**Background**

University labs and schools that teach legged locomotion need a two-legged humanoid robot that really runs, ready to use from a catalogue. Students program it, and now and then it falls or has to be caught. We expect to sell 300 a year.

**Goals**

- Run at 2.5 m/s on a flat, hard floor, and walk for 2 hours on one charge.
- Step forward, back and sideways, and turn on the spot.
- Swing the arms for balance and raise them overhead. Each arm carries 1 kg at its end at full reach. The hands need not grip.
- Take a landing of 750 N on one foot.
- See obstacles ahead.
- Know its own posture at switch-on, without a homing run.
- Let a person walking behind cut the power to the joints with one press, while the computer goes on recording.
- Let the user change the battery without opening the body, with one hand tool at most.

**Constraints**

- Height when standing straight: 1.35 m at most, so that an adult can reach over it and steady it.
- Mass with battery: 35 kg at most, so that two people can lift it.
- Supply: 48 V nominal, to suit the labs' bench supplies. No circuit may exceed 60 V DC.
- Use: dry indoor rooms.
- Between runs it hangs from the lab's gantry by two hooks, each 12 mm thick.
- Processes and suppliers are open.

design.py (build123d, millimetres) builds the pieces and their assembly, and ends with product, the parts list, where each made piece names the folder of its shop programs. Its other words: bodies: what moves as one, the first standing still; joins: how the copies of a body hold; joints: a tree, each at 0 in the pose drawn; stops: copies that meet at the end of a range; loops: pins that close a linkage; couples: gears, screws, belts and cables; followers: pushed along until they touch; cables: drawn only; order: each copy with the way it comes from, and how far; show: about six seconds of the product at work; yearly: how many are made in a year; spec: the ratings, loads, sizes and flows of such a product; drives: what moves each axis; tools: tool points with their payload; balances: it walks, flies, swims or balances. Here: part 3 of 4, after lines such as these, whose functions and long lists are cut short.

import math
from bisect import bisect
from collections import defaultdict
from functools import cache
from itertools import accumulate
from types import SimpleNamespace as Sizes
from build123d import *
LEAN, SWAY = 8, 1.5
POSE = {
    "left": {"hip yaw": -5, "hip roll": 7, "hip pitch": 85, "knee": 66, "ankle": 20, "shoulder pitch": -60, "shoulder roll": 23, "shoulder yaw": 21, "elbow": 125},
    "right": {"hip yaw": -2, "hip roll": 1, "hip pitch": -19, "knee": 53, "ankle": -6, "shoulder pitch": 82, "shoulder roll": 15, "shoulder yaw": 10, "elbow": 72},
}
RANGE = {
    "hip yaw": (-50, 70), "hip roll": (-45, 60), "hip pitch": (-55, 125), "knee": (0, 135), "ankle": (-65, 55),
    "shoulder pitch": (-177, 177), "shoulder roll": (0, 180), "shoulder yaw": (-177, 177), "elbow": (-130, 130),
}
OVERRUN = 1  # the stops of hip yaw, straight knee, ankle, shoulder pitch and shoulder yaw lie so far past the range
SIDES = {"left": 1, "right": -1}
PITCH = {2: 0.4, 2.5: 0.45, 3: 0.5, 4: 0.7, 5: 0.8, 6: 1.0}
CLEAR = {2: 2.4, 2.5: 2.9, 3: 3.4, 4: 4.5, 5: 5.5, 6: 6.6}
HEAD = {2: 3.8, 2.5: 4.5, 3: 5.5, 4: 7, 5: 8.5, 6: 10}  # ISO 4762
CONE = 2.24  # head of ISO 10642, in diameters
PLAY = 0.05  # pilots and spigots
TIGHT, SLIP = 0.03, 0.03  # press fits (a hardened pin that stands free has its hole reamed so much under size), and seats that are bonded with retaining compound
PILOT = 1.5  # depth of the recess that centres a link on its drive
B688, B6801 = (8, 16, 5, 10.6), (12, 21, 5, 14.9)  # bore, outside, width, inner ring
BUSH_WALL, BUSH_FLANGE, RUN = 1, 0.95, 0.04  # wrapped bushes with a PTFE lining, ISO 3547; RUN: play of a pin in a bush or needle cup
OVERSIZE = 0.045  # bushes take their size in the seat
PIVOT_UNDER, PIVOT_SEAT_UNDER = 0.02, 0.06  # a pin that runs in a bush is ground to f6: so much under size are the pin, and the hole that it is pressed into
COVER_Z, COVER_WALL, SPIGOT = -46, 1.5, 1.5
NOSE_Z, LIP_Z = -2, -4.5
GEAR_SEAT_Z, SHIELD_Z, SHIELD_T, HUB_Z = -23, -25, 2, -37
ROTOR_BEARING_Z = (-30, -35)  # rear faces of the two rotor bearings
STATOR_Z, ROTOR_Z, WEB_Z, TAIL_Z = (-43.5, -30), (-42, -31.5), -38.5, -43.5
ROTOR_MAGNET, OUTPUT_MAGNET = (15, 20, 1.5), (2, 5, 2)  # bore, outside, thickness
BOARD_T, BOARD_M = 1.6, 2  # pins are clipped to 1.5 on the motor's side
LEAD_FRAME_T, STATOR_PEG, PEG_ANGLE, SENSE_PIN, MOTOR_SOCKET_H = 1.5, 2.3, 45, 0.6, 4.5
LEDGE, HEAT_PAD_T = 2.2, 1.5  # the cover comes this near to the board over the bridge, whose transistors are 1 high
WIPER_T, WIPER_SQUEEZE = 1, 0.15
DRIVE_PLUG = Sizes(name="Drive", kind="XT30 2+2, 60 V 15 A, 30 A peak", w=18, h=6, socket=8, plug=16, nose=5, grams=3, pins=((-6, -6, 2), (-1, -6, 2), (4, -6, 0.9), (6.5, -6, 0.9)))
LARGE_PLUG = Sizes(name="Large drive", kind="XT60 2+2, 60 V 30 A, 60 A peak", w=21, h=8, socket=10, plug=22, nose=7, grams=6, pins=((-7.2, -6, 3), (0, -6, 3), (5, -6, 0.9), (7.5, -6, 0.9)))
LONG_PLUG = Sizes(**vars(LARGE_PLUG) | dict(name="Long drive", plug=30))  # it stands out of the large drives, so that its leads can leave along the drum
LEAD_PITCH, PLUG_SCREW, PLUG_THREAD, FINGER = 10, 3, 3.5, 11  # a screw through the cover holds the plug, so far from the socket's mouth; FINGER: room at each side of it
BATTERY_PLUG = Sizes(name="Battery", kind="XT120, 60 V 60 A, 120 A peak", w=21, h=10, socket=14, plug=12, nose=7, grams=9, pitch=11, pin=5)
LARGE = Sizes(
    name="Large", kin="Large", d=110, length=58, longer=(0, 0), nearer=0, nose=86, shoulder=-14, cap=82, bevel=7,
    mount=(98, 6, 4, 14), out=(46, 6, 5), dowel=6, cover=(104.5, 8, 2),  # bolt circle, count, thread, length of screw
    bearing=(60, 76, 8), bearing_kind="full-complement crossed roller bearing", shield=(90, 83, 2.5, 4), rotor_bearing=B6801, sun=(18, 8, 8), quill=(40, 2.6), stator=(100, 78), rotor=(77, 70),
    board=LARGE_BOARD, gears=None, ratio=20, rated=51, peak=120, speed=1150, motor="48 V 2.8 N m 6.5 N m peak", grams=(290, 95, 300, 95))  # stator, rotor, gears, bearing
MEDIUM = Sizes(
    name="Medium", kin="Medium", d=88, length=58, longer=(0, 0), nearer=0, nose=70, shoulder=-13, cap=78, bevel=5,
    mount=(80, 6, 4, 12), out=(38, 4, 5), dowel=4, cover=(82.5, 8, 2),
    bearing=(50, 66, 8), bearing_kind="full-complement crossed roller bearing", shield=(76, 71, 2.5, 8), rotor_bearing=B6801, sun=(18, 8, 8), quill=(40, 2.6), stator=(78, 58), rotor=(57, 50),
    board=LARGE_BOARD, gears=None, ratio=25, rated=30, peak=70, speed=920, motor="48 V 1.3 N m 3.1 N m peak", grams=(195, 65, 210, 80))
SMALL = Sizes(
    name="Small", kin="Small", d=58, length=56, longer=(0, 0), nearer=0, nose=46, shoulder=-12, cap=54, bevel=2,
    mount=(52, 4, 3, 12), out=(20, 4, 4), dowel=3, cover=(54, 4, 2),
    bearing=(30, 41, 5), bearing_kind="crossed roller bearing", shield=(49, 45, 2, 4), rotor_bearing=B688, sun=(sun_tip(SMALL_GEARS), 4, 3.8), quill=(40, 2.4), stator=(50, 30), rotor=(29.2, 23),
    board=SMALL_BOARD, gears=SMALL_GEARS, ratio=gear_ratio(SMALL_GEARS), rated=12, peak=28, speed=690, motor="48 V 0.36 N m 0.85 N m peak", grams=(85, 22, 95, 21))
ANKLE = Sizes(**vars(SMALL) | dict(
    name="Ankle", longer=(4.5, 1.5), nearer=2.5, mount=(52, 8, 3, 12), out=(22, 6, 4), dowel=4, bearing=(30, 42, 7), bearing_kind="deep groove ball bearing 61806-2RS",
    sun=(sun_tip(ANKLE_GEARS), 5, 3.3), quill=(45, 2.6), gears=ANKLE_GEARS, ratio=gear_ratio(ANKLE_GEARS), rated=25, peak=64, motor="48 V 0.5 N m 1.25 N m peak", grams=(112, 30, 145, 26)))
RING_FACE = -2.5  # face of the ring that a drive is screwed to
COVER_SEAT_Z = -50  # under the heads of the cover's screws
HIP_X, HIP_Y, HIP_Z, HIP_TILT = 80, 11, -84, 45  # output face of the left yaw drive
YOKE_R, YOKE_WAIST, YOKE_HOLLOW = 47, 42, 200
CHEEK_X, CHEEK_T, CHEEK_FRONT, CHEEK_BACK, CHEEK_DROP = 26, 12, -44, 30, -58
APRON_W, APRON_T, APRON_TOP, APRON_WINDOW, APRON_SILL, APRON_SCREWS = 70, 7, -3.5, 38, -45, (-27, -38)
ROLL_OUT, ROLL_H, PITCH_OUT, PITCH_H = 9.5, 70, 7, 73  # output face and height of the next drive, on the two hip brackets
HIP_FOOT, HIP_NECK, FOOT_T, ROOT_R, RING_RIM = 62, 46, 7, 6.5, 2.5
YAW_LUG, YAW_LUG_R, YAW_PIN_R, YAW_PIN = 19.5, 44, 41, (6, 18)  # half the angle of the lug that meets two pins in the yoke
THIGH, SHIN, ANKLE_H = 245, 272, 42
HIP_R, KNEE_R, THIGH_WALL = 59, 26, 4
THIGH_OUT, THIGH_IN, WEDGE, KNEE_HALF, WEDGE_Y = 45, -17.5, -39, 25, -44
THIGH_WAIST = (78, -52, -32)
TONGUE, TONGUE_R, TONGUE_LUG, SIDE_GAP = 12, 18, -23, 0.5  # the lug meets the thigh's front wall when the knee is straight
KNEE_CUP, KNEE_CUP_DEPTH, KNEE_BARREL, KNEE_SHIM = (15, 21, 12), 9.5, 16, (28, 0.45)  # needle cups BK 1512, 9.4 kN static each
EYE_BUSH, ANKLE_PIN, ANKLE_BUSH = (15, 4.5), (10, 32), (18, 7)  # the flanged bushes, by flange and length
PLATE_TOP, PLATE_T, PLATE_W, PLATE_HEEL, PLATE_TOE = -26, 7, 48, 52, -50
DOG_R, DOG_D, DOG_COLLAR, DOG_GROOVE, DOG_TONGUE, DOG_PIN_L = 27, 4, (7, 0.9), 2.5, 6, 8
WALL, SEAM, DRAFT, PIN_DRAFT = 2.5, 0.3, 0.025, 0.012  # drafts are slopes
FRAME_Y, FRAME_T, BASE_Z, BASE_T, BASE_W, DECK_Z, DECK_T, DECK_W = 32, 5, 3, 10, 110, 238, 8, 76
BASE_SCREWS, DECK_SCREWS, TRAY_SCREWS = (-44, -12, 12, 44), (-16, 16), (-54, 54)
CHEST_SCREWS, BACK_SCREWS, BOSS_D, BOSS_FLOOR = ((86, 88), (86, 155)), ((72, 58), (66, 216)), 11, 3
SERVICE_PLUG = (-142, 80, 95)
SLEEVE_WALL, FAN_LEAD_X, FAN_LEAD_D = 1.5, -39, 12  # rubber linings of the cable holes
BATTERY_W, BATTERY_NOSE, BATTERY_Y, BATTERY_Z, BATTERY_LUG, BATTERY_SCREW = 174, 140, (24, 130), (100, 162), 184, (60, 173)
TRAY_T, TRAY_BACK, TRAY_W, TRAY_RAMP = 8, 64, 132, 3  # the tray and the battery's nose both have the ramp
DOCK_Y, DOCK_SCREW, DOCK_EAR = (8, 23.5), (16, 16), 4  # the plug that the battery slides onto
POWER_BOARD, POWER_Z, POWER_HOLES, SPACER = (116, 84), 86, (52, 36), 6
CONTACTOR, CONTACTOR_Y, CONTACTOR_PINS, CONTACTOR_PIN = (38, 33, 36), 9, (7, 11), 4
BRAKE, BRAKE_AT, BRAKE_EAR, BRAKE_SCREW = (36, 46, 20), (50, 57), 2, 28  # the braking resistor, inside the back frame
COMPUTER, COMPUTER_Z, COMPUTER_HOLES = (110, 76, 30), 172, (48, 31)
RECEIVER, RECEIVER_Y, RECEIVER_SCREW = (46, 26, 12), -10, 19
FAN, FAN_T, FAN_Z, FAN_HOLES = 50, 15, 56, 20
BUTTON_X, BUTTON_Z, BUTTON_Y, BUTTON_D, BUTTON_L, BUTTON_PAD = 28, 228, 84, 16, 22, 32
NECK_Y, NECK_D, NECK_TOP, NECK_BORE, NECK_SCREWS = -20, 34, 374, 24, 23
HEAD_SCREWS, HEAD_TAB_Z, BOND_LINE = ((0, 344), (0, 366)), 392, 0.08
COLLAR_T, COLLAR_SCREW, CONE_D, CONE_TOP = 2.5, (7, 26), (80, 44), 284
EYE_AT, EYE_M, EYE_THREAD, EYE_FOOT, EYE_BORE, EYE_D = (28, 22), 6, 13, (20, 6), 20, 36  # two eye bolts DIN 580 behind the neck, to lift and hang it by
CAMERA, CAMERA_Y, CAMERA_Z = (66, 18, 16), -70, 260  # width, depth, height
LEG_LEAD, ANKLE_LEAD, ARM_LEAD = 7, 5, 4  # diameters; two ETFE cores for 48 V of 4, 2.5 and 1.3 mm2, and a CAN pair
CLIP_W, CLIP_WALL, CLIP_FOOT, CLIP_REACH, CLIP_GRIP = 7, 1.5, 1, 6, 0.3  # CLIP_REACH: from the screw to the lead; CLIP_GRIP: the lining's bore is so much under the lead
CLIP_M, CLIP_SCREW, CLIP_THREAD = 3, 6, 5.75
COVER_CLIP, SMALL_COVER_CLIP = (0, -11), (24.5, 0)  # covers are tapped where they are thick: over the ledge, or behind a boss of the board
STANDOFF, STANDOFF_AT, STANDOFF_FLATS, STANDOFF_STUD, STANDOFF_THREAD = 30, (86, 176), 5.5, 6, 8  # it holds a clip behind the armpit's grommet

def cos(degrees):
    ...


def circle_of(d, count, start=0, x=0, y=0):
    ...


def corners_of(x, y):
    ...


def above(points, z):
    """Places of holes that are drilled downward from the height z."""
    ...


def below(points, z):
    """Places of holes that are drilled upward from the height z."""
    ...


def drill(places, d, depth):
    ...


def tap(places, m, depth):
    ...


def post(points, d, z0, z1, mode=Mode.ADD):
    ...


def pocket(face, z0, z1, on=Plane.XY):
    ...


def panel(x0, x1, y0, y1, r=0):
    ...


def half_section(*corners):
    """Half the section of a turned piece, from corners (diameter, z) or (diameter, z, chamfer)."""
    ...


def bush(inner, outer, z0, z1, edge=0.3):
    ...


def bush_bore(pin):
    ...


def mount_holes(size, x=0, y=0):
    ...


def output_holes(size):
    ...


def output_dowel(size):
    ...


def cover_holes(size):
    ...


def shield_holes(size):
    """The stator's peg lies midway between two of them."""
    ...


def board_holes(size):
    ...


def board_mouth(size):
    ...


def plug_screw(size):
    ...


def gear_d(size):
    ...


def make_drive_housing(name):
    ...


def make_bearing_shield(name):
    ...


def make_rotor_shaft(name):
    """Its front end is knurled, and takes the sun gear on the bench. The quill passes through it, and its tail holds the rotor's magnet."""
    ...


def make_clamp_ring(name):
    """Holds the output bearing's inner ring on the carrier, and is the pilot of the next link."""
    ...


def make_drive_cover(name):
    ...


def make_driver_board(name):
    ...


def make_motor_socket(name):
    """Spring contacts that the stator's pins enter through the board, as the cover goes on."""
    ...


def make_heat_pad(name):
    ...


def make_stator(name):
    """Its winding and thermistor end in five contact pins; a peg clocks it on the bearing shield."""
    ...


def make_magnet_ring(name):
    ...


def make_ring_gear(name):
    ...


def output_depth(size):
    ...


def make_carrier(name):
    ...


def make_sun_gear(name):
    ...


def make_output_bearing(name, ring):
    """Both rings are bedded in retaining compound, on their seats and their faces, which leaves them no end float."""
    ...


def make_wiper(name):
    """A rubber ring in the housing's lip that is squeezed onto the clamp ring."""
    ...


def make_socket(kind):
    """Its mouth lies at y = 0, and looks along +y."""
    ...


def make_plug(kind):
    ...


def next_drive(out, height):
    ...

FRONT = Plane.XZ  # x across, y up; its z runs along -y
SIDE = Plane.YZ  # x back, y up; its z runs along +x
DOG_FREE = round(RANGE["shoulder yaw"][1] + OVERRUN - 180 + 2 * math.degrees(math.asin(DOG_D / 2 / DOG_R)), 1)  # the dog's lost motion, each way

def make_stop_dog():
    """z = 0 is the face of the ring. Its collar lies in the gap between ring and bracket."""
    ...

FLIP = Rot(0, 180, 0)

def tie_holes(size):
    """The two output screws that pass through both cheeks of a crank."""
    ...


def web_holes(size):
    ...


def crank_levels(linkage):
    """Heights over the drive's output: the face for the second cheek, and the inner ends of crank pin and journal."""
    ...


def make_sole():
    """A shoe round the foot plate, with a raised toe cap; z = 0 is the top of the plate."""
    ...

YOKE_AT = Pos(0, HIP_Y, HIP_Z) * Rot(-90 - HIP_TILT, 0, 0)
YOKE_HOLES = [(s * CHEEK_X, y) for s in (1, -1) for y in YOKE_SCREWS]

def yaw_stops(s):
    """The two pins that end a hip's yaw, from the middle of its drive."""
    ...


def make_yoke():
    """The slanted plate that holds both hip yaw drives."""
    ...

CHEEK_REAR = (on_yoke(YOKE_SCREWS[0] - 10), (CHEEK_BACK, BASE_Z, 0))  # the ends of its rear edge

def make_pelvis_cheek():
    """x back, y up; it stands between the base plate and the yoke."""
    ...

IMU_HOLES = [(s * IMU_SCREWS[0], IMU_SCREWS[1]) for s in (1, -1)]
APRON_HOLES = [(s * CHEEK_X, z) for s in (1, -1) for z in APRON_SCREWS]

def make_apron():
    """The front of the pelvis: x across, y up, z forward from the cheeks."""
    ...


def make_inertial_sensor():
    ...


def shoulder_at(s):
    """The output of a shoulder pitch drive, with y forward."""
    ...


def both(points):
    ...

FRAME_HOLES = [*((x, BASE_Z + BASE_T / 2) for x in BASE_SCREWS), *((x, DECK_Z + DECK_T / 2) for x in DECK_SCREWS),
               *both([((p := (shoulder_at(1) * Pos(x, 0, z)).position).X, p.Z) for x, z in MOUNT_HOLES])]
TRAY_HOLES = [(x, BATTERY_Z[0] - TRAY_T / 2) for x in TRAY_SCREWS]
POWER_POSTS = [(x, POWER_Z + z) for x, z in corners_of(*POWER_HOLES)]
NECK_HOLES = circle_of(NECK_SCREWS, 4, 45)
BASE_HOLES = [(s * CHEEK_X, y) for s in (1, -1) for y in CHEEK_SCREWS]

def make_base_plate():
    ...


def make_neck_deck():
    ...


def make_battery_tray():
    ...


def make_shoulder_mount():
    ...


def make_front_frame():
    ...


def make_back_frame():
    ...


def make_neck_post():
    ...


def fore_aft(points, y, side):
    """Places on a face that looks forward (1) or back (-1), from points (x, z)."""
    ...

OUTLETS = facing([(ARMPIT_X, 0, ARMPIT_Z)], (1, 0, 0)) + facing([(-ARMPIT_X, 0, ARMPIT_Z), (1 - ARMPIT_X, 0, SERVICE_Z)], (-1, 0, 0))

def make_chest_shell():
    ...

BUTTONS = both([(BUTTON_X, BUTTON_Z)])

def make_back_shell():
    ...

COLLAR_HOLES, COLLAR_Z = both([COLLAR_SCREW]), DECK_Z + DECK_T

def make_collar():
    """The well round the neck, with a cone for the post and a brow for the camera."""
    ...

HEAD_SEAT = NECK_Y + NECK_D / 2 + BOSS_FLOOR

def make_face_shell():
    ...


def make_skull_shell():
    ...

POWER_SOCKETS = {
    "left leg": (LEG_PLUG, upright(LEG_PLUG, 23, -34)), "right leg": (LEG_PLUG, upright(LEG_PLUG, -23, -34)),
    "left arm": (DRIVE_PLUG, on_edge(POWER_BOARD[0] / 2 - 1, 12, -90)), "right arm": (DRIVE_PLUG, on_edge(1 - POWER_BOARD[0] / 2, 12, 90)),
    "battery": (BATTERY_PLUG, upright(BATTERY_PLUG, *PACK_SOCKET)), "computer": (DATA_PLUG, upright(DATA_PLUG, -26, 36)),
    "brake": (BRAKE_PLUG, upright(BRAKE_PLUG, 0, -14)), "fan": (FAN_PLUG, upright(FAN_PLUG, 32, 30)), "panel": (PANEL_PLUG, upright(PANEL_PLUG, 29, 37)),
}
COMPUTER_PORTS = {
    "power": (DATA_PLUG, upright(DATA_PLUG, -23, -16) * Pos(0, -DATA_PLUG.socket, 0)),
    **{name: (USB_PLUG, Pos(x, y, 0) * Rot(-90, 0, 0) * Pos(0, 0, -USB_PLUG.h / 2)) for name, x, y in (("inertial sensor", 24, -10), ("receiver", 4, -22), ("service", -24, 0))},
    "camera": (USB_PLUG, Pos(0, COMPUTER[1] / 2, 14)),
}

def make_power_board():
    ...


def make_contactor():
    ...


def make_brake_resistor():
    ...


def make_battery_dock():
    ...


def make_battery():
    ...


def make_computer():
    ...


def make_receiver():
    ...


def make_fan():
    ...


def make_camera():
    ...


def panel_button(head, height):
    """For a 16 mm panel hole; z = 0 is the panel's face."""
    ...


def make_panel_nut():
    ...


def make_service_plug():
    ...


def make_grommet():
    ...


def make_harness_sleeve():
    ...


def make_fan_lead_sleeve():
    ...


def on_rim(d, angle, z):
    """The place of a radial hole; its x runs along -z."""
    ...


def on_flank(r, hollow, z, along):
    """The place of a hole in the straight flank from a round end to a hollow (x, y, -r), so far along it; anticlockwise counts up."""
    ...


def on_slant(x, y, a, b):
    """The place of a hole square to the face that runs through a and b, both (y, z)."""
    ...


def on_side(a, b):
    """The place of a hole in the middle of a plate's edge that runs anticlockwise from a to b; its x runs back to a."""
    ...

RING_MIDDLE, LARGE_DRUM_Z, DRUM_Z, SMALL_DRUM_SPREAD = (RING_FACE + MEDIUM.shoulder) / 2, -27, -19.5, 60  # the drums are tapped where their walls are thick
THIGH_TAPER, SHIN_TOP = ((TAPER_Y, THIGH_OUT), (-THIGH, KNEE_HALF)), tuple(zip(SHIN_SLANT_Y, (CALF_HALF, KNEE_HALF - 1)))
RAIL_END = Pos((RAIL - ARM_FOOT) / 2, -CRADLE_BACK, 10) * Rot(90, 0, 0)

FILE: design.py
# The left side's, on the piece that carries each: the lead, the screw's place, and the turn of the clip about the screw
CLIP_SEATS = {
    "cheek": (LEG_LEAD, on_side(*CHEEK_REAR), 0),
    "hip drum front": (LEG_LEAD, on_rim(MEDIUM.d, 255, DRUM_Z), 0),
    "hip drum side": (LEG_LEAD, on_rim(MEDIUM.d, 165, DRUM_Z), 10),
    "yoke": (LEG_LEAD, Pos(HIP_X, 0) * on_rim(2 * YOKE_R, 295, RING_MIDDLE), 65),
    "roll cover": (LEG_LEAD, *below([COVER_CLIP], -MEDIUM.length), 140),
    "yaw bracket": (LEG_LEAD, next_drive(ROLL_OUT, ROLL_H) * on_rim(MEDIUM.d + 2 * RING_RIM, 195, RING_MIDDLE), 30),
    "pitch cover": (LEG_LEAD, *below([COVER_CLIP], -LARGE.length), 275),
    "pitch drum": (LEG_LEAD, on_rim(LARGE.d, 130, LARGE_DRUM_Z), 25),
    "thigh rim": (LEG_LEAD, on_flank(HIP_R, THIGH_WAIST, 25, -6), 235),
    "upper thigh": (ANKLE_LEAD, on_slant(35, -76, *THIGH_TAPER), 105),
    "lower thigh": (ANKLE_LEAD, on_slant(6, -215, *THIGH_TAPER), 150),
    "shin": (ANKLE_LEAD, on_slant(-25, -36, *SHIN_TOP), 10),
    "frame": (ARM_LEAD, *below([STANDOFF_AT], -STANDOFF), 90),
    "shoulder cradle": (ARM_LEAD, RAIL_END, 100),
    "arm cover": (ARM_LEAD, *below([SMALL_COVER_CLIP], -SMALL.length), 235),
    "yaw drum in": (ARM_LEAD, on_rim(SMALL.d, 90 - SMALL_DRUM_SPREAD, DRUM_Z), 75),
    "yaw drum out": (ARM_LEAD, on_rim(SMALL.d, 90 + SMALL_DRUM_SPREAD, DRUM_Z), -95),
    "elbow cradle": (ARM_LEAD, RAIL_END, 165),
}


def clip_seat(name, s):
    """On the right side a clip lies mirrored: in z on the limb halves, in x on the pieces that both sides share."""
    _, place, turn = CLIP_SEATS[name]
    left, (x, z) = Plane(place * Rot(0, 0, turn)), (1, s) if "thigh" in name or name == "shin" else (s, 1)
    return Plane(*((x * v.X, v.Y, z * v.Z) for v in (left.origin, left.x_dir, left.z_dir))).location


def clip_taps(*names, sides=(1, -1), turn=0):
    tap([Rot(0, 0, turn) * clip_seat(name, s) * Pos(0, 0, CLIP_FOOT) for name in names for s in sides], CLIP_M, CLIP_FOOT + CLIP_THREAD)


def clip_eye(lead):
    return Pos(CLIP_REACH + lead / 2, 0, CLIP_WALL + lead / 2)


def make_lead_clip(lead):
    """z = 0 lies on the link, under the screw; the lead runs along y."""
    x, _, z = clip_eye(lead).position
    with BuildPart() as clip:
        with BuildSketch(FRONT):
            add(panel(0, x, 0, CLIP_FOOT))
            with Locations((x, z)):
                Circle(z)
                Circle((lead - CLIP_GRIP) / 2, mode=Mode.SUBTRACT)
        extrude(amount=CLIP_W / 2, both=True)
        post([(0, 0)], CLIP_W, 0, CLIP_FOOT)
        drill(above([(0, 0)], CLIP_FOOT), CLEAR[CLIP_M], CLIP_FOOT)
    return clip.part


def make_standoff():
    with BuildPart() as standoff:
        with BuildSketch():
            RegularPolygon(STANDOFF_FLATS / 2, 6, major_radius=False)
        extrude(amount=STANDOFF)
        post([(0, 0)], CLIP_M, -STANDOFF_STUD, 0)
        drill(above([(0, 0)], STANDOFF), CLIP_M, STANDOFF_THREAD)
    return standoff.part


# ================================================================ standard parts
def socket_of(m, top, depth):
    key = {2: 1.5, 2.5: 2, 3: 2.5, 4: 3, 5: 4, 6: 5}[m]
    pocket(Face(Wire.make_polygon([Vector(*p) for p in circle_of(key / cos(30), 6)])), top - depth, top)


def make_cap_screw(m, length):
    with BuildPart() as screw:
        revolve(half_section((0, -length), (m, -length, 0.12 * m), (m, 0), (HEAD[m], 0), (HEAD[m], m, 0.1 * m), (0, m)), Axis.Z)
        socket_of(m, m, 0.55 * m)
    return screw.part


def make_countersunk_screw(m, length):
    with BuildPart() as screw:
        revolve(half_section((0, -length), (m, -length, 0.1 * m), (m, (m - CONE * m) / 2), (CONE * m, 0), (0, 0)), Axis.Z)
        socket_of(m, 0, 0.44 * m)
    return screw.part


def make_dowel(d, length):
    with BuildPart() as dowel:
        revolve(half_section((0, 0), (d, 0, 0.1 * d), (d, length, 0.1 * d), (0, length)), Axis.Z)
    return dowel.part


def make_ball_bearing(bearing, ring):
    bore, outside, width, inner = bearing
    return bush(*((bore, inner) if ring == "inner" else (inner + 0.2, outside)), 0, width)


def make_flanged_bush(pin, flange, length):
    """z = 0 is the underside of its flange."""
    bore, outside, end = bush_bore(pin), pin + 2 * BUSH_WALL + OVERSIZE, BUSH_FLANGE - length
    with BuildPart() as sleeve:
        revolve(half_section((bore, end, 0.2), (outside, end, 0.3), (outside, 0), (flange, 0), (flange, BUSH_FLANGE), (bore, BUSH_FLANGE, 0.4)), Axis.Z)
    return sleeve.part


def make_needle_cup():
    bore, outside, width = KNEE_CUP
    with BuildPart() as cup:
        revolve(half_section((bore + RUN, 0, 0.3), (outside, 0, 0.3), (outside, width, 0.8), (0, width), (0, KNEE_CUP_DEPTH), (bore + RUN, KNEE_CUP_DEPTH)), Axis.Z)
    return cup.part


def make_eye_bolt():
    foot, height = EYE_FOOT
    with BuildPart() as eye:
        with Locations(Pos(0, 0, EYE_D / 2 + 1) * Rot(0, 90, 0)):
            Torus((EYE_D + EYE_BORE) / 4, (EYE_D - EYE_BORE) / 4)
        revolve(half_section((0, -EYE_THREAD), (EYE_M, -EYE_THREAD, 0.6), (EYE_M, 0), (foot, 0), (foot, height / 2), (foot / 2, height), (0, height)), Axis.Z)
    return eye.part


# ================================================================ where each copy lies, what moves with it, and the order of assembly
PIECES, SHAPES, PLACES, BODIES = {}, {}, defaultdict(list), defaultdict(list, trunk=[])
JOINS, JOINTS, STOPS, FOLLOWERS, LOOPS, COUPLES, MOTORS, GROUPS, ORDER, TOOLS, CABLES = ([] for _ in range(11))
SOCKETS, PLUGS, CLIPS, FRAMES, COVERS = {}, {}, {}, {}, {}
SILVER, BLACK, EPDM = "aluminium", "black anodised", dict(material="rubber EPDM", finish="black rubber")
AL6061, AL7075, STEEL, RACE_STEEL, SHELL = "aluminium 6061-T6", "aluminium 7075-T6", "alloy steel 42CrMo4", "bearing steel 100Cr6", "PC-ABS V0"


def made(name, material, finish, shape, folder=None):
    PIECES[name], SHAPES[name] = {"folder": (folder or name).lower().replace(" ", "_"), "material": material, "finish": finish}, shape
    return name


def bought(name, sold_as, shape, **more):
    PIECES[name], SHAPES[name] = {"bought": sold_as, **more}, shape
    return name


def cap_screw(m, length):
    return bought(f"Screw M{m}x{length}", f"ISO4762 M{m}x{length}", lambda: make_cap_screw(m, length), finish="blackened steel")


def flat_screw(m, length):
    return bought(f"Countersunk screw M{m}x{length}", f"ISO10642 M{m}x{length}", lambda: make_countersunk_screw(m, length), finish="blackened steel")


def dowel(d, length):
    return bought(f"Dowel {d}x{length}", f"ISO2338 {d}x{length}", lambda: make_dowel(d, length))


def hard_dowel(d, length):
    return bought(f"Hardened pin {d}x{length}", f"hardened and ground dowel pin DIN 6325, {d} m6 x {length}", lambda: make_dowel(d, length), material=RACE_STEEL, finish="steel")


def pivot_pin(d, length, name=None):
    return bought(name or f"Hardened pin {d}x{length}", f"hardened and ground straight pin, {d} f6 x {length}", lambda: make_dowel(d - PIVOT_UNDER, length), material=RACE_STEEL, finish="steel")


def plain_bush(pin, length):
    outside = pin + 2 * BUSH_WALL
    return bought(f"Bush {pin}x{outside}x{length}", f"wrapped steel bush with PTFE lining, ISO 3547, {pin} x {outside} x {length}", lambda: bush(bush_bore(pin), outside + OVERSIZE, 0, length, 0.2), material="steel", finish="steel")


def flanged_bush(pin, flange, length):
    outside = pin + 2 * BUSH_WALL
    return bought(f"Flanged bush {pin}x{outside}", f"flanged steel bush with PTFE lining, ISO 3547, {pin} x {outside} x {length}", lambda: make_flanged_bush(pin, flange, length), material="steel", finish="steel")


def put(piece, at, body):
    PLACES[piece].append(at)
    BODIES[body].append(copy := f"{piece}-{len(PLACES[piece])}")
    return copy


def spot(at, *point):
    return [round(v, 3) for v in (at * Pos(*point)).position]


def way(at, *direction):
    return [round(v, 6) for v in (at * Pos(*direction)).position - at.position]


def first(steps, *copies):
    steps.append({"put": list(copies)})


def bring(steps, copies, at, direction, travel):
    """The copies come from that direction of the frame at."""
    steps.append({"put": [copies] if isinstance(copies, str) else copies, "from": way(at, *direction), "travel": travel})
    return copies


UP, DOWN = (0, 0, 1), (0, 0, -1)


def fasten(steps, screw, at, places, body, travel=30):
    return bring(steps, [put(screw, at * p, body) for p in places], at * places[0], UP, travel)


def group(name, steps):
    GROUPS.append({"group": name, "steps": steps})
    return "@" + name


def join(a, b, how):
    JOINS.append([a, b, how])


def bearing_rings(bearing, at, inner_body, outer_body):
    number = {B688: 688, B6801: 6801}[bearing]
    return [put(bought(f"Bearing {number} {ring} ring", f"BEARING {number}", lambda ring=ring: make_ball_bearing(bearing, ring)), at, body) for ring, body in (("inner", inner_body), ("outer", outer_body))]


def socket_for(steps, name, kind, mouth, body, board, at, direction):
    socket = put(bought(f"{kind.name} socket", f"board socket {kind.kind}", lambda: make_socket(kind), grams=kind.grams, material="PA6", finish="black plastic"), mouth, body)
    join(bring(steps, socket, at, direction, 10), board, "solder")
    SOCKETS[name] = Sizes(kind=kind, mouth=mouth, body=body, copy=socket, travel=kind.nose + 2, screw=None)
    return SOCKETS[name]


def plug_in(steps, *names):
    """The plugs of the ready-made harness go into those sockets; at a drive, a screw through the cover holds the plug."""
    for name in names:
        socket = SOCKETS[name]
        kind, mouth = socket.kind, socket.mouth
        insert = {"threads": [{"male": False, "d": BOARD_M, "pitch": PITCH[BOARD_M], "from": [0, PLUG_SCREW, kind.h], "to": [0, PLUG_SCREW, kind.h - PLUG_THREAD]}]} if kind in (DRIVE_PLUG, LARGE_PLUG, LONG_PLUG) else {}
        plug = put(bought(f"{kind.name} plug", f"moulded harness plug {kind.kind}", lambda kind=kind: make_plug(kind), grams=kind.grams, material="PA6", finish="black plastic", **insert), mouth, socket.body)
        join(bring(steps, plug, mouth, (0, 1, 0), socket.travel), socket.copy, "press")
        if socket.screw:
            fasten(steps, cap_screw(BOARD_M, 5), socket.screw, [Pos()], socket.body, 10)
        PLUGS[name] = (socket.body, mouth * Pos(0, kind.plug, kind.h / 2))


def clip_on(steps, side, at, body, *names):
    """Those clips are closed round their lead, and screwed to the piece that lies at that place."""
    for name in names:
        lead, place = CLIP_SEATS[name][0], at * clip_seat(name, SIDES[side])
        clip = bought(f"Lead clip {lead}", f"P-clip for a {lead} mm cable, stainless band {CLIP_W} wide with EPDM lining, for an M{CLIP_M} screw", lambda lead=lead: make_lead_clip(lead), grams=1.5, material="stainless steel 304", finish="blackened steel")
        bring(steps, put(clip, place, body), place, UP, 10)
        fasten(steps, cap_screw(CLIP_M, CLIP_SCREW), place, [Pos(0, 0, CLIP_FOOT)], body, 10)
        CLIPS[f"{side} {name}"] = (body, place * clip_eye(lead))


def hinge(name, on, moves, at, sense, limits=None, **more):
    JOINTS.append({"name": name, "type": "hinge", "on": on, "moves": moves, "at": spot(at, 0, 0, 0), "axis": way(at, 0, 0, sense), **({"range": limits} if limits else {}), **more})

def stop(side, joint, end, a, b):
    """Two copies that meet just past the lower (0) or upper (1) end of an axis's range."""
    STOPS.append({"joint": f"{side} {joint}", "at": RANGE[joint][end] + (OVERRUN if end else -OVERRUN) - POSE[side][joint], "between": [a, b]})


def axis(side, joint, on, moves, at, sense):
    """One of the 18 axes, about z of at. Gives the frame of the link that it moves."""
    angle = POSE[side][joint]
    hinge(f"{side} {joint}", on, moves, at, sense, [limit - angle for limit in RANGE[joint]])
    FRAMES[moves] = at * Rot(0, 0, sense * angle)
    return FRAMES[moves]


def drive(size, joint, case, output, on, moves, sense, plug, turns=None, silver=False):
    """A joint drive, built on the bench. It is screwed on at case, with its plug turned by so much, and its carrier lies at output; turns names its hinge if a rod leads on to the joint."""
    n, kin, kind, rotor_body, steps = size.name, size.kin, size.board.name, f"{joint} rotor", []
    finish = SILVER if silver else BLACK
    gears = f"{'three' if size is ANKLE else 'two'}-stage planetary reducer component set {size.ratio:g}:1, {gear_d(size)} mm, {size.peak} N m peak"
    if size.gears:
        gears += f", module {size.gears.module}, ring of {size.gears.ring} teeth, hollow suns of {' and '.join(str(stage[0]) for stage in size.gears.stages)}"
    motor = f"frameless brushless motor {size.stator[0]} mm, {size.motor}, with thermistor and contact pins"
    bearing, sealed = "{} {} x {} x {}".format(size.bearing_kind, *size.bearing), size is ANKLE
    threads = [{"male": False, "d": size.out[2], "pitch": PITCH[size.out[2]], "from": [x, y, 0], "to": [x, y, -output_depth(size)]} for x, y in output_holes(size)]
    g_stator, g_rotor, g_gears, g_bearing = size.grams
    g_sun = round((0.013 if size.gears else 0.05) * g_gears, 1)
    steel = dict(material="steel", finish="steel")
    seated = case * Rot(0, 0, next(turn for turn in range(0, 360, 360 // size.mount[1]) if (plug - turn) % 90 == 0))
    front = COVERS[joint] = case * Rot(0, 0, plug)
    middle, rear = front * Pos(0, 0, -size.longer[0]), front * Pos(0, 0, -sum(size.longer))

    housing = put(made(f"{'Arm' if silver else n} drive housing", AL6061, finish, lambda: make_drive_housing(n), f"{n} drive housing"), seated, on)
    first(steps, housing)
    inner, outer = (put(bought(f"{n} output bearing {ring} ring", bearing, lambda ring=ring: make_output_bearing(n, ring), grams=g_bearing / 2, **steel), at, body) for ring, at, body in (("inner", output, moves), ("outer", case, on)))
    bring(steps, [inner, outer], case, UP if sealed else DOWN, 55)

    # The dowel is pressed into the bare carrier, whose back lies on the anvil; it then passes through the output bearing's bore.
    carrier_steps = []
    ring_gear = put(bought(f"{n} ring gear", gears, lambda: make_ring_gear(n), grams=0.35 * g_gears, **steel), front, on)
    carrier = put(bought(f"{n} planet carrier", gears, lambda: make_carrier(n), grams=0.65 * g_gears - g_sun, threads=threads, **steel), output, moves)
    first(carrier_steps, carrier)
    pin = bring(carrier_steps, put(dowel(size.dowel, 10), output * Pos(*output_dowel(size)[0], -6), moves), case, UP, 10)
    bring(steps, group(f"{joint} carrier", carrier_steps), case, DOWN, 65)
    bring(steps, ring_gear, case, DOWN, 60)

    # The rotor is pressed together on the bench, where an anvil backs the shaft and a sleeve the inner rings; the sun goes home on the front bearing, and shuts the stack.
    shield_steps, rotor_steps = [], []
    shield = put(made(f"{kin} bearing shield", AL6061, SILVER, lambda: make_bearing_shield(kin)), middle, on)
    first(shield_steps, shield)
    pairs = [bring(shield_steps, bearing_rings(size.rotor_bearing, middle * Pos(0, 0, z), rotor_body, on), case, UP, 15) for z in ROTOR_BEARING_Z[::-1]]
    shaft = put(made(f"{n} rotor shaft", AL7075, SILVER, lambda: make_rotor_shaft(n)), middle, rotor_body)
    first(rotor_steps, shaft)
    rotor = bring(rotor_steps, put(bought(f"{n} rotor", motor, lambda: make_magnet_ring(n), grams=g_rotor, **steel), middle, rotor_body), case, UP, 30)
    bring(rotor_steps, group(f"{joint} shield", shield_steps), case, UP, 25)
    sun = bring(rotor_steps, put(bought(f"{n} sun gear", gears, lambda: make_sun_gear(n), grams=g_sun, **steel), middle, rotor_body), case, UP, 12)
    magnet = bought("Encoder magnet", "ring magnet {1} x {0} x {2}, NdFeB N42SH, eight poles on its face".format(*ROTOR_MAGNET), lambda: bush(ROTOR_MAGNET[0], ROTOR_MAGNET[1] - PLAY, 0, ROTOR_MAGNET[2], 0.15), grams=1.3, material="steel", finish="nickel")
    magnet = bring(rotor_steps, put(magnet, rear * Pos(0, 0, TAIL_Z), rotor_body), case, DOWN, 6)
    bring(steps, group(f"{joint} rotor shaft", rotor_steps), case, DOWN, 40)
    fasten(steps, cap_screw(size.shield[2], 8), middle, below(shield_holes(size), SHIELD_Z - SHIELD_T), on)
    stator = bring(steps, put(bought(f"{n} stator", motor, lambda: make_stator(n), grams=g_stator, material="steel", finish="copper"), middle, on), case, DOWN, 30)

    quill_steps, tail, (bore, outside, thick) = [], output * Pos(0, 0, TAIL_Z - sum(size.longer)), OUTPUT_MAGNET
    quill = put(bought("Ankle encoder quill" if size is ANKLE else "Encoder quill", f"ground pin of stainless steel A4, {bore} h8 x {size.quill[0]}", lambda: make_dowel(bore, size.quill[0]), material="stainless steel 316", finish="steel"), tail, moves)
    first(quill_steps, quill)
    pointer = bought("Output magnet", f"ring magnet {outside} x {bore} x {thick}, magnetised across", lambda: bush(bore + SLIP, outside, 0, thick, 0.15), grams=0.25, material="steel", finish="nickel")
    pointer = bring(quill_steps, put(pointer, tail, moves), case, DOWN, 5)
    bring(steps, group(f"{joint} quill", quill_steps), case, DOWN, size.quill[0] + 10)

    board_steps, cover_steps, board_at = [], [], rear * Pos(0, 0, COVER_Z) * FLIP
    board = put(made(f"{kind} driver board", "FR4", "green", lambda: make_driver_board(kind)), board_at, on)
    first(board_steps, board)
    socket = socket_for(board_steps, joint, size.board.plug, board_at * board_mouth(size), on, board, board_at, UP)
    socket.travel, socket.screw = size.d / 2 - board_mouth(size).position.Y + socket.kind.nose + 1, rear * below(plug_screw(size), -size.length)[0]
    socket.kind = LONG_PLUG if size is LARGE else socket.kind
    contacts = bought(f"{kind} motor socket", f"bottom-entry board socket with three spring contacts {size.board.pin} mm and two {SENSE_PIN} mm", lambda: make_motor_socket(kind), grams=size.board.pin, material="PA6", finish="black plastic")
    contacts = bring(board_steps, put(contacts, board_at, on), board_at, UP, 10)
    cover = put(made(f"{'Arm' if silver else kin} drive cover", AL6061, finish, lambda: make_drive_cover(kin), f"{kin} drive cover"), rear, on)
    first(cover_steps, cover)
    pad = bring(cover_steps, put(bought(f"{kind} heat pad", f"self-adhesive thermal gap pad {HEAT_PAD_T} mm, 6 W/m K", lambda: make_heat_pad(kind), material="silicone", finish="grey plastic"), board_at, on), case, UP, 10)
    bring(cover_steps, group(f"{joint} board", board_steps), case, UP, 15)
    fasten(cover_steps, cap_screw(BOARD_M, 5), rear, above(board_holes(size), COVER_Z), on, 10)
    bring(steps, group(f"{joint} cover", cover_steps), case, DOWN, 12)
    fasten(steps, cap_screw(size.cover[2], 8), rear, below(cover_holes(size), COVER_SEAT_Z), on, 20)

    if not sealed:
        seal = bring(steps, put(made(f"{kin} wiper", "rubber NBR", "black rubber", lambda: make_wiper(kin)), case * Pos(0, 0, NOSE_Z - WIPER_T), on), case, UP, 6)
        join(seal, housing, "glue")
    clamp = bring(steps, put(made(f"{n} clamp ring", AL7075, SILVER, lambda: make_clamp_ring(n)), output, moves), case, UP, 6)
    for a, b, how in ((outer, housing, "glue"), (inner, carrier, "glue"), (clamp, carrier, "glue"), (pin, carrier, "press"), (ring_gear, housing, "glue"), (stator, housing, "glue"), (rotor, shaft, "glue"),
                      (magnet, shaft, "glue"), (sun, shaft, "press"), (quill, carrier, "glue"), (pointer, quill, "glue"), (contacts, board, "solder"), (stator, contacts, "press"), (pad, cover, "glue"),
                      *((p[0], shaft, "press") for p in pairs), *((p[1], shield, "press") for p in pairs)):
        join(a, b, how)
    hinge(rotor_body, on, rotor_body, case, sense)
    COUPLES.append({"follows": rotor_body, "drive": turns or joint, "ratio": size.ratio, "between": [sun, carrier], "unit": True})
    MOTORS.append({"joint": joint, "by": [stator, rotor], "rated": size.rated, "peak": size.peak, "speed": size.speed, "brake": False})
    return group(f"{joint} drive", steps)


def mount_screws(steps, size, case, body, deeper=0):
    m, length = size.mount[2:]
    fasten(steps, cap_screw(m, length - int(deeper)), case, above(mount_holes(size), RING_FACE - m - 0.5 - deeper), body, 18)


def dog_pin(steps, ring, zero, body):
    """The pin in a ring's groove, half a turn from where the dog stands at the axis's zero."""
    pin = bring(steps, put(hard_dowel(DOG_D, DOG_PIN_L), zero * Pos(0, -DOG_R, RING_FACE - DOG_PIN_L - 0.2), body), zero, UP, 12)
    join(pin, ring, "press")
    return pin


def stop_dog(side, joint, output, body, pin):
    name = f"{side} {joint} dog"
    dog = bring(ORDER, put(made("Stop dog", STEEL, "blackened steel", make_stop_dog), output * Pos(0, DOG_R, RING_FACE), name), output, UP, 12)
    hinge(name, body, name, output, 1, [-DOG_FREE, DOG_FREE])
    FOLLOWERS.append({"joint": name, "between": [dog, pin], "pushed": True})


def output_screws(steps, size, output, body, z, screw):
    fasten(steps, screw, output, above(output_holes(size), z), body, 20)


def leg_frames(trunk, side):
    """The frames of one leg: the cases of its hip drives and its links, from the pelvis down."""
    s, turn = SIDES[side], POSE[side]
    yaw_case = trunk * YOKE_AT * Pos(s * HIP_X, 0, 0)
    yaw = yaw_case * Rot(0, 0, -s * turn["hip yaw"])
    roll_case = yaw * next_drive(ROLL_OUT, ROLL_H)
    roll = roll_case * Rot(0, 0, s * turn["hip roll"])
    hip = roll * Pos(s * (PITCH_OUT - THIGH_IN - PILOT), 0, PITCH_H) * Rot(180 + HIP_TILT, 0, 0) * SIDE.location
    thigh = hip * Rot(0, 0, -turn["hip pitch"])
    shin = thigh * Pos(0, -THIGH, 0) * Rot(0, 0, turn["knee"])
    foot = shin * Pos(0, -SHIN, 0) * Rot(0, 0, -turn["ankle"])
    return Sizes(yaw_case=yaw_case, yaw=yaw, roll_case=roll_case, roll=roll, hip=hip, thigh=thigh, shin=shin, foot=foot)


SOLE_AT = Pos(0, PLATE_TOP, 0) * Rot(-90, 0, 0)
STANCE = Rot(LEAN, 0, 0) * Rot(0, -SWAY, 0)
HEEL = leg_frames(STANCE, "left").foot * SOLE_AT
TRUNK = Pos(0, 0, -round((HEEL * make_sole()).bounding_box().min.Z, 2)) * STANCE
LEGS = {side: leg_frames(TRUNK, side) for side in SIDES}
FRAMES["trunk"] = TRUNK
FORWARD, BACK = (0, -1, 0), (0, 1, 0)
FRONT_FACE, BACK_FACE = -FRAME_Y - FRAME_T, FRAME_Y + FRAME_T
LINKS = {side: Sizes(**{link: f"{side} {link.replace('_', ' ')}" for link in ("yaw_link", "roll_link", "thigh", "shin", "foot", "shoulder", "upper_arm", "elbow_link", "forearm")}) for side in SIDES}
SHOULDERS = {side: TRUNK * shoulder_at(s) for side, s in SIDES.items()}
STOP_PINS = {}


def build_pelvis():
    yoke = TRUNK * YOKE_AT
    plate = put(made("Yoke", AL7075, SILVER, make_yoke), yoke, "trunk")
    first(ORDER, plate)
    cheek = made("Pelvis cheek", AL7075, SILVER, make_pelvis_cheek)
    bring(ORDER, [put(cheek, TRUNK * Pos(s * CHEEK_X, 0, 0) * SIDE.location, "trunk") for s in (1, -1)], yoke, DOWN, 20)
    fasten(ORDER, cap_screw(5, 14), yoke, above(YOKE_HOLES, RING_FACE - 5.5), "trunk")
    steps, front = [], TRUNK * Pos(0, CHEEK_FRONT, 0) * FRONT.location
    first(steps, put(made("Apron", AL6061, SILVER, make_apron), front, "trunk"))
    bring(steps, put(bought("Inertial sensor", "nine-axis inertial sensor 5 V 0.5 W, USB", make_inertial_sensor, grams=45, material="aluminium", finish=BLACK), front, "trunk"), front, DOWN, 10)
    fasten(steps, cap_screw(3, 8), front, below(IMU_HOLES, -5), "trunk")
    bring(ORDER, group("apron", steps), front, UP, 30)
    fasten(ORDER, cap_screw(4, 12), front, above(APRON_HOLES, APRON_T - 4), "trunk")
    for side, s in SIDES.items():
        leg, link = LEGS[side], LINKS[side]
        axis(side, "hip yaw", "trunk", link.yaw_link, leg.yaw_case, -s)
        bring(ORDER, drive(MEDIUM, f"{side} hip yaw", leg.yaw_case, leg.yaw, "trunk", link.yaw_link, -s, plug=180 + s * 30), leg.yaw_case, DOWN, 120)
        mount_screws(ORDER, MEDIUM, leg.yaw_case, "trunk")
        STOP_PINS[f"{side} hip yaw"] = bring(ORDER, [put(hard_dowel(*YAW_PIN), leg.yaw_case * p, "trunk") for p in above(yaw_stops(s), MEDIUM.shoulder)], yoke, UP, 20)
        for pin in STOP_PINS[f"{side} hip yaw"]:
            join(pin, plate, "press")

def build_trunk():
    base = TRUNK * Pos(0, 0, BASE_Z)
    plate = bring(ORDER, put(made("Base plate", AL6061, SILVER, make_base_plate), base, "trunk"), base, UP, 20)
    fasten(ORDER, cap_screw(5, 14), base, above(BASE_HOLES, BASE_T - 5), "trunk")
    join(bring(ORDER, put(bought("Harness grommet", "oblong split cable grommet 32 x 39 mm", make_harness_sleeve, grams=3, **EPDM), base * Pos(0, 0, BASE_T), "trunk"), base, UP, 15), plate, "press")
    front, back = TRUNK * Pos(0, -FRAME_Y, 0) * FRONT.location, TRUNK * Pos(0, FRAME_Y, 0) * Rot(0, 0, 180) * FRONT.location
    screw, count = cap_screw(4, 12), len(BASE_SCREWS)
    bring(ORDER, put(made("Front frame", AL6061, SILVER, make_front_frame), front, "trunk"), front, UP, 30)
    fasten(ORDER, screw, front, above(FRAME_HOLES[:count], FRAME_T), "trunk")

    steps, tray = [], TRUNK * Pos(0, 0, BATTERY_Z[0] - TRAY_T)
    first(steps, put(made("Battery tray", AL6061, SILVER, make_battery_tray), tray, "trunk"))
    radio = tray * Pos(0, RECEIVER_Y, TRAY_T)
    bring(steps, put(bought("Radio receiver", "2.4 GHz remote control receiver 5 V 0.3 W", make_receiver, grams=15, material="ABS", finish="black plastic"), radio, "trunk"), radio, UP, 10)
    fasten(steps, cap_screw(3, 10), radio, above(both([(RECEIVER_SCREW, 0)]), 4), "trunk")
    bring(steps, put(bought("Battery dock", f"floating panel plug {BATTERY_PLUG.kind}", make_battery_dock, grams=12, material="PA6", finish="black plastic"), TRUNK, "trunk"), tray, UP, 10)
    fasten(steps, cap_screw(3, 10), TRUNK, above(both([DOCK_SCREW]), BATTERY_Z[0] + DOCK_EAR), "trunk")
    bring(ORDER, group("tray", steps), TRUNK, BACK, 30)
    fasten(ORDER, screw, front, above(TRAY_HOLES, FRAME_T), "trunk")

    steps, deck = [], TRUNK * Pos(0, 0, DECK_Z)
    first(steps, put(made("Neck deck", AL6061, SILVER, make_neck_deck), deck, "trunk"))
    neck = deck * Pos(0, NECK_Y, DECK_T)
    bring(steps, put(made("Neck post", AL6061, BLACK, make_neck_post), neck, "trunk"), neck, UP, 10)
    fasten(steps, cap_screw(4, 16), neck, below(NECK_HOLES, -DECK_T), "trunk")
    bring(ORDER, group("neck", steps), TRUNK, UP, 30)
    for side, s in SIDES.items():
        steps, case, link = [], SHOULDERS[side], LINKS[side]
        output = axis(side, "shoulder pitch", "trunk", link.shoulder, case, -s)
        mount = put(made("Shoulder mount", AL6061, SILVER, make_shoulder_mount), case, "trunk")
        first(steps, mount)
        STOP_PINS[f"{side} shoulder pitch"] = dog_pin(steps, mount, case, "trunk")
        bring(steps, drive(SMALL, f"{side} shoulder pitch", case, output, "trunk", link.shoulder, -s, plug=s * 90, silver=True), case, DOWN, 30)
        mount_screws(steps, SMALL, case, "trunk", DOG_GROOVE)
        bring(ORDER, group(f"{side} shoulder mount", steps), TRUNK, BACK, 70)
    fasten(ORDER, screw, front, above(FRAME_HOLES[count:], FRAME_T), "trunk")

    spacer = bought("Board spacer", f"nylon spacer 6 x 3.2 x {SPACER}", lambda: bush(3.2, 6, 0, SPACER), grams=0.2, material="PA6", finish="white plastic")
    bring(ORDER, [put(spacer, front * p, "trunk") for p in above(POWER_POSTS, FRAME_T)], front, UP, 10)
    board = front * Pos(0, POWER_Z, FRAME_T + SPACER)
    steps, power = [], put(made("Power board", "FR4", "green", make_power_board), board, "trunk")
    first(steps, power)
    for name, (kind, mouth) in POWER_SOCKETS.items():
        socket_for(steps, name, kind, board * mouth, "trunk", power, board, UP if kind is DRIVE_PLUG else DOWN)
    contactor = bought("Contactor", "DC contactor for boards 60 V 100 A, normally open, with blow-out magnets, coil 12 V 2 W", make_contactor, grams=95, material="PBT-GF30", finish="black plastic")
    join(bring(steps, put(contactor, board * Pos(0, CONTACTOR_Y, BOARD_T), "trunk"), board, UP, 10), power, "solder")
    bring(ORDER, group("power", steps), front, UP, 40)
    fasten(ORDER, cap_screw(3, 12), board, above(corners_of(*POWER_HOLES), BOARD_T), "trunk")
    computer = front * Pos(0, COMPUTER_Z, FRAME_T)
    brain = bring(ORDER, put(bought("Computer", "embedded computer 12 V 25 W, eight cores, four CAN ports, two inputs and two outputs, with heat sink", make_computer, grams=380, material="aluminium", finish=BLACK), computer, "trunk"), front, UP, 30)
    fasten(ORDER, cap_screw(3, 10), computer, above(corners_of(*COMPUTER_HOLES), 5), "trunk", 40)
    for name, (kind, mouth) in COMPUTER_PORTS.items():
        SOCKETS[name] = Sizes(kind=kind, mouth=computer * mouth, body="trunk", copy=brain, travel=kind.nose + 2, screw=None)
    plug_in(ORDER, *COMPUTER_PORTS, "battery", "computer", *(f"{side} {name}" for side in SIDES for name in ("leg", "hip yaw", "arm", "shoulder pitch")))
    clip_on(ORDER, "left", TRUNK * Pos(CHEEK_X, 0, 0) * SIDE.location, "trunk", "cheek")
    clip_on(ORDER, "right", COVERS["right hip yaw"], "trunk", "hip drum front", "hip drum side")
    ends = [{"male": male, "d": CLIP_M, "pitch": PITCH[CLIP_M], "from": [0, 0, z], "to": [0, 0, z - length]} for male, z, length in ((True, 0, STANDOFF_STUD), (False, STANDOFF, STANDOFF_THREAD))]
    standoff = bought("Standoff", f"hexagon standoff M{CLIP_M} x {STANDOFF}, male and female", make_standoff, material="steel", finish="steel", threads=ends)
    fasten(ORDER, standoff, front, below(both([STANDOFF_AT]), 0), "trunk")
    for side in SIDES:
        clip_on(ORDER, side, TRUNK * YOKE_AT, "trunk", "yoke")
        clip_on(ORDER, side, front, "trunk", "frame")

    steps, plate, brake, fan = [], put(made("Back frame", AL6061, SILVER, make_back_frame), back, "trunk"), back * Pos(*BRAKE_AT) * FLIP, back * Pos(0, FAN_Z, FRAME_T)
    first(steps, plate)
    bring(steps, put(bought("Braking resistor", "wire-wound braking resistor in an aluminium case, 2.2 ohm 60 W, 1.5 kW for 1 s, with leads", make_brake_resistor, grams=80, material="aluminium", finish=SILVER), brake, "trunk"), brake, UP, 10)
    fasten(steps, cap_screw(3, 6), brake, above([(0, s * BRAKE_SCREW) for s in (1, -1)], BRAKE_EAR), "trunk")
    join(bring(steps, put(bought("Fan lead grommet", f"cable grommet {FAN_LEAD_D} mm", make_fan_lead_sleeve, grams=0.4, **EPDM), back * Pos(FAN_LEAD_X, FAN_Z, FRAME_T), "trunk"), back, UP, 10), plate, "press")
    bring(steps, put(bought("Fan", f"fan {FAN} x {FAN} x {FAN_T} 12 V 1.5 W", make_fan, grams=26, material="PBT-GF30", finish="black plastic"), fan, "trunk"), back, UP, 10)
    fasten(steps, cap_screw(3, 20), fan, above(corners_of(FAN_HOLES, FAN_HOLES), FAN_T), "trunk")
    bring(ORDER, group("back frame", steps), back, UP, 60)
    fasten(ORDER, screw, back, above(FRAME_HOLES, FRAME_T), "trunk")
    plug_in(ORDER, "brake", "fan")

    steps = []
    collar = put(made("Collar", SHELL, "#3a3c42 paint", make_collar), TRUNK, "trunk")
    first(steps, collar)
    camera = bring(steps, put(bought("Depth camera", "stereo depth camera module 5 V 2 W, USB", make_camera, grams=40, material="aluminium", finish="black plastic"), TRUNK * Pos(0, CAMERA_Y, CAMERA_Z) * FRONT.location, "trunk"), TRUNK, DOWN, 25)
    join(camera, collar, "glue")
    bring(ORDER, group("collar", steps), TRUNK, UP, 135)
    fasten(ORDER, cap_screw(3, 10), TRUNK, above(COLLAR_HOLES, DECK_Z + DECK_T + COLLAR_T), "trunk")
    eye = bought("Eye bolt", f"lifting eye bolt DIN 580 M{EYE_M}, 75 kg", make_eye_bolt, material="steel", finish="blackened steel", threads=[{"male": True, "d": EYE_M, "pitch": PITCH[EYE_M], "from": [0, 0, 0], "to": [0, 0, -EYE_THREAD]}])
    fasten(ORDER, eye, TRUNK, above(both([EYE_AT]), COLLAR_Z), "trunk")

    grommet = bought("Grommet", "split cable grommet 8 mm", make_grommet, grams=0.5, **EPDM)
    bring(ORDER, put(made("Chest shell", SHELL, "#4f566a paint", make_chest_shell), TRUNK, "trunk"), TRUNK, FORWARD, 110)
    fasten(ORDER, cap_screw(3, 8), TRUNK, fore_aft(both(CHEST_SCREWS), FRONT_FACE - BOSS_FLOOR, 1), "trunk", 50)
    bring(ORDER, [put(grommet, TRUNK * p, "trunk") for p in OUTLETS], TRUNK, BACK, 15)
    steps = []
    first(steps, put(made("Back shell", SHELL, "#2a2c33 paint", make_back_shell), TRUNK, "trunk"))
    buttons = (bought("Stop button", "emergency stop push button 16 mm, latching, normally closed, 60 V 1 A", lambda: panel_button(26, 17), grams=22, material="PA6", finish="#c0281e plastic", threads=[{"male": True, "d": BUTTON_D, "pitch": 1, "from": [0, 0, 0], "to": [0, 0, -12]}]),
               bought("Power button", "latching push button 16 mm, 60 V 1 A", lambda: panel_button(14, 8), grams=14, material="PA6", finish="black plastic", threads=[{"male": True, "d": BUTTON_D, "pitch": 1, "from": [0, 0, 0], "to": [0, 0, -12]}]))
    nut = bought("Panel nut", "panel nut M16 x 1", make_panel_nut, grams=3, material="brass", finish="nickel", threads=[{"male": False, "d": BUTTON_D, "pitch": 1, "from": [0, 0, 0], "to": [0, 0, 3]}])
    bring(steps, [put(button, TRUNK * p, "trunk") for button, p in zip(buttons, fore_aft(BUTTONS, BUTTON_Y, -1))], TRUNK, BACK, 30)
    bring(steps, [put(nut, TRUNK * p, "trunk") for p in fore_aft(BUTTONS, BUTTON_Y - WALL, 1)], TRUNK, FORWARD, 25)
    bring(ORDER, group("back", steps), TRUNK, BACK, 100)
    fasten(ORDER, cap_screw(3, 8), TRUNK, fore_aft(both(BACK_SCREWS), BACK_FACE + BOSS_FLOOR, -1), "trunk", 50)
    plug_in(ORDER, "panel")  # the buttons' plug is reached through the empty battery bay
    bring(ORDER, put(bought("Battery", "lithium-ion pack 13S 48 V 9 Ah, 60 A, 120 A peak, in a flame-retardant case, with socket, protection board, fuse and thermistor", make_battery, grams=2900, material="PC-ABS V0", finish="#4f566a plastic"), TRUNK, "trunk"), TRUNK, BACK, 80)
    fasten(ORDER, cap_screw(4, 12), TRUNK, fore_aft(both([BATTERY_SCREW]), BACK_FACE + 7, -1), "trunk", 90)

    swinging = TRUNK * Plane(SERVICE_PLUG, z_dir=(-1, 2, -2)).location
    bring(ORDER, put(bought("Service plug", "USB-A plug on the service lead", make_service_plug, grams=6, material="PVC", finish="black plastic"), swinging, "trunk"), swinging, UP, 10)
    PLUGS["service plug"] = ("trunk", swinging * Rot(-90, 0, 0))

    skull = bring(ORDER, put(made("Skull shell", SHELL, "#1d1e22 paint", make_skull_shell), TRUNK, "trunk"), TRUNK, BACK, 40)
    fasten(ORDER, cap_screw(3, 8), TRUNK, fore_aft(HEAD_SCREWS, HEAD_SEAT, -1), "trunk", 50)
    join(bring(ORDER, put(made("Face shell", SHELL, "gloss black paint", make_face_shell), TRUNK * Pos(0, -BOND_LINE, 0), "trunk"), TRUNK, FORWARD, 40), skull, "glue")


def rod_with_bushes(name, rod, shape, at, body):
    steps, eyes = [], (Pos(0, 0, -rod.step), Pos(0, -rod.length, 0))
    link = put(made(name, AL7075, BLACK, shape), at, body)
    first(steps, link)
    if rod.step:  # its slant gives a side thrust, which the flanges take
        sides = [(flanged_bush(rod.pin[0], *EYE_BUSH), turn * Pos(0, 0, rod.t / 2 - SIDE_GAP), direction) for turn, direction in ((Pos(), UP), (FLIP, DOWN))]
    else:
        sides = [(plain_bush(rod.pin[0], rod.t), Pos(0, 0, -rod.t / 2), UP)]
    for piece, place, direction in sides:
        for copy in bring(steps, [put(piece, at * eye * place, body) for eye in eyes], at, direction, 15):
            join(copy, link, "press")
    return group(body, steps)


def fit_crank(steps, linkage, shape, output, body):
    """The crank gets its pin and journal under the press, and is screwed to the drive's output."""
    rod, (_, pin_z, journal_z), bench = linkage.rod, crank_levels(linkage), []
    arm = put(made(f"{linkage.name} crank", AL7075, SILVER, shape), output, body)
    first(bench, arm)
    pins = [put(pivot_pin(*rod.pin, f"{linkage.name} crank pin"), output * Pos(0, -linkage.throw, pin_z), body), put(pivot_pin(*rod.journal, f"{linkage.name} crank journal"), output * Pos(0, 0, journal_z), body)]
    for pin in bring(bench, pins, output, UP, 25):
        join(pin, arm, "press")
    bring(steps, group(body, bench), output, UP, 25)
    m = linkage.drive.out[2]
    fasten(steps, cap_screw(m, rod.screws[0]), output, above(web_holes(linkage.drive), linkage.web - m), body)


def close_crank(steps, linkage, shape, output, body):
    """The second cheek goes over the rod's upper eye."""
    rod, at = linkage.rod, output * Pos(0, 0, crank_levels(linkage)[0])
    bring(steps, put(made(f"{linkage.name} pin cap", AL7075, SILVER, shape), at, body), at, UP, 20)
    fasten(steps, flat_screw(linkage.drive.out[2], rod.screws[1]), at, above(tie_holes(linkage.drive), rod.cheek), body, 45)
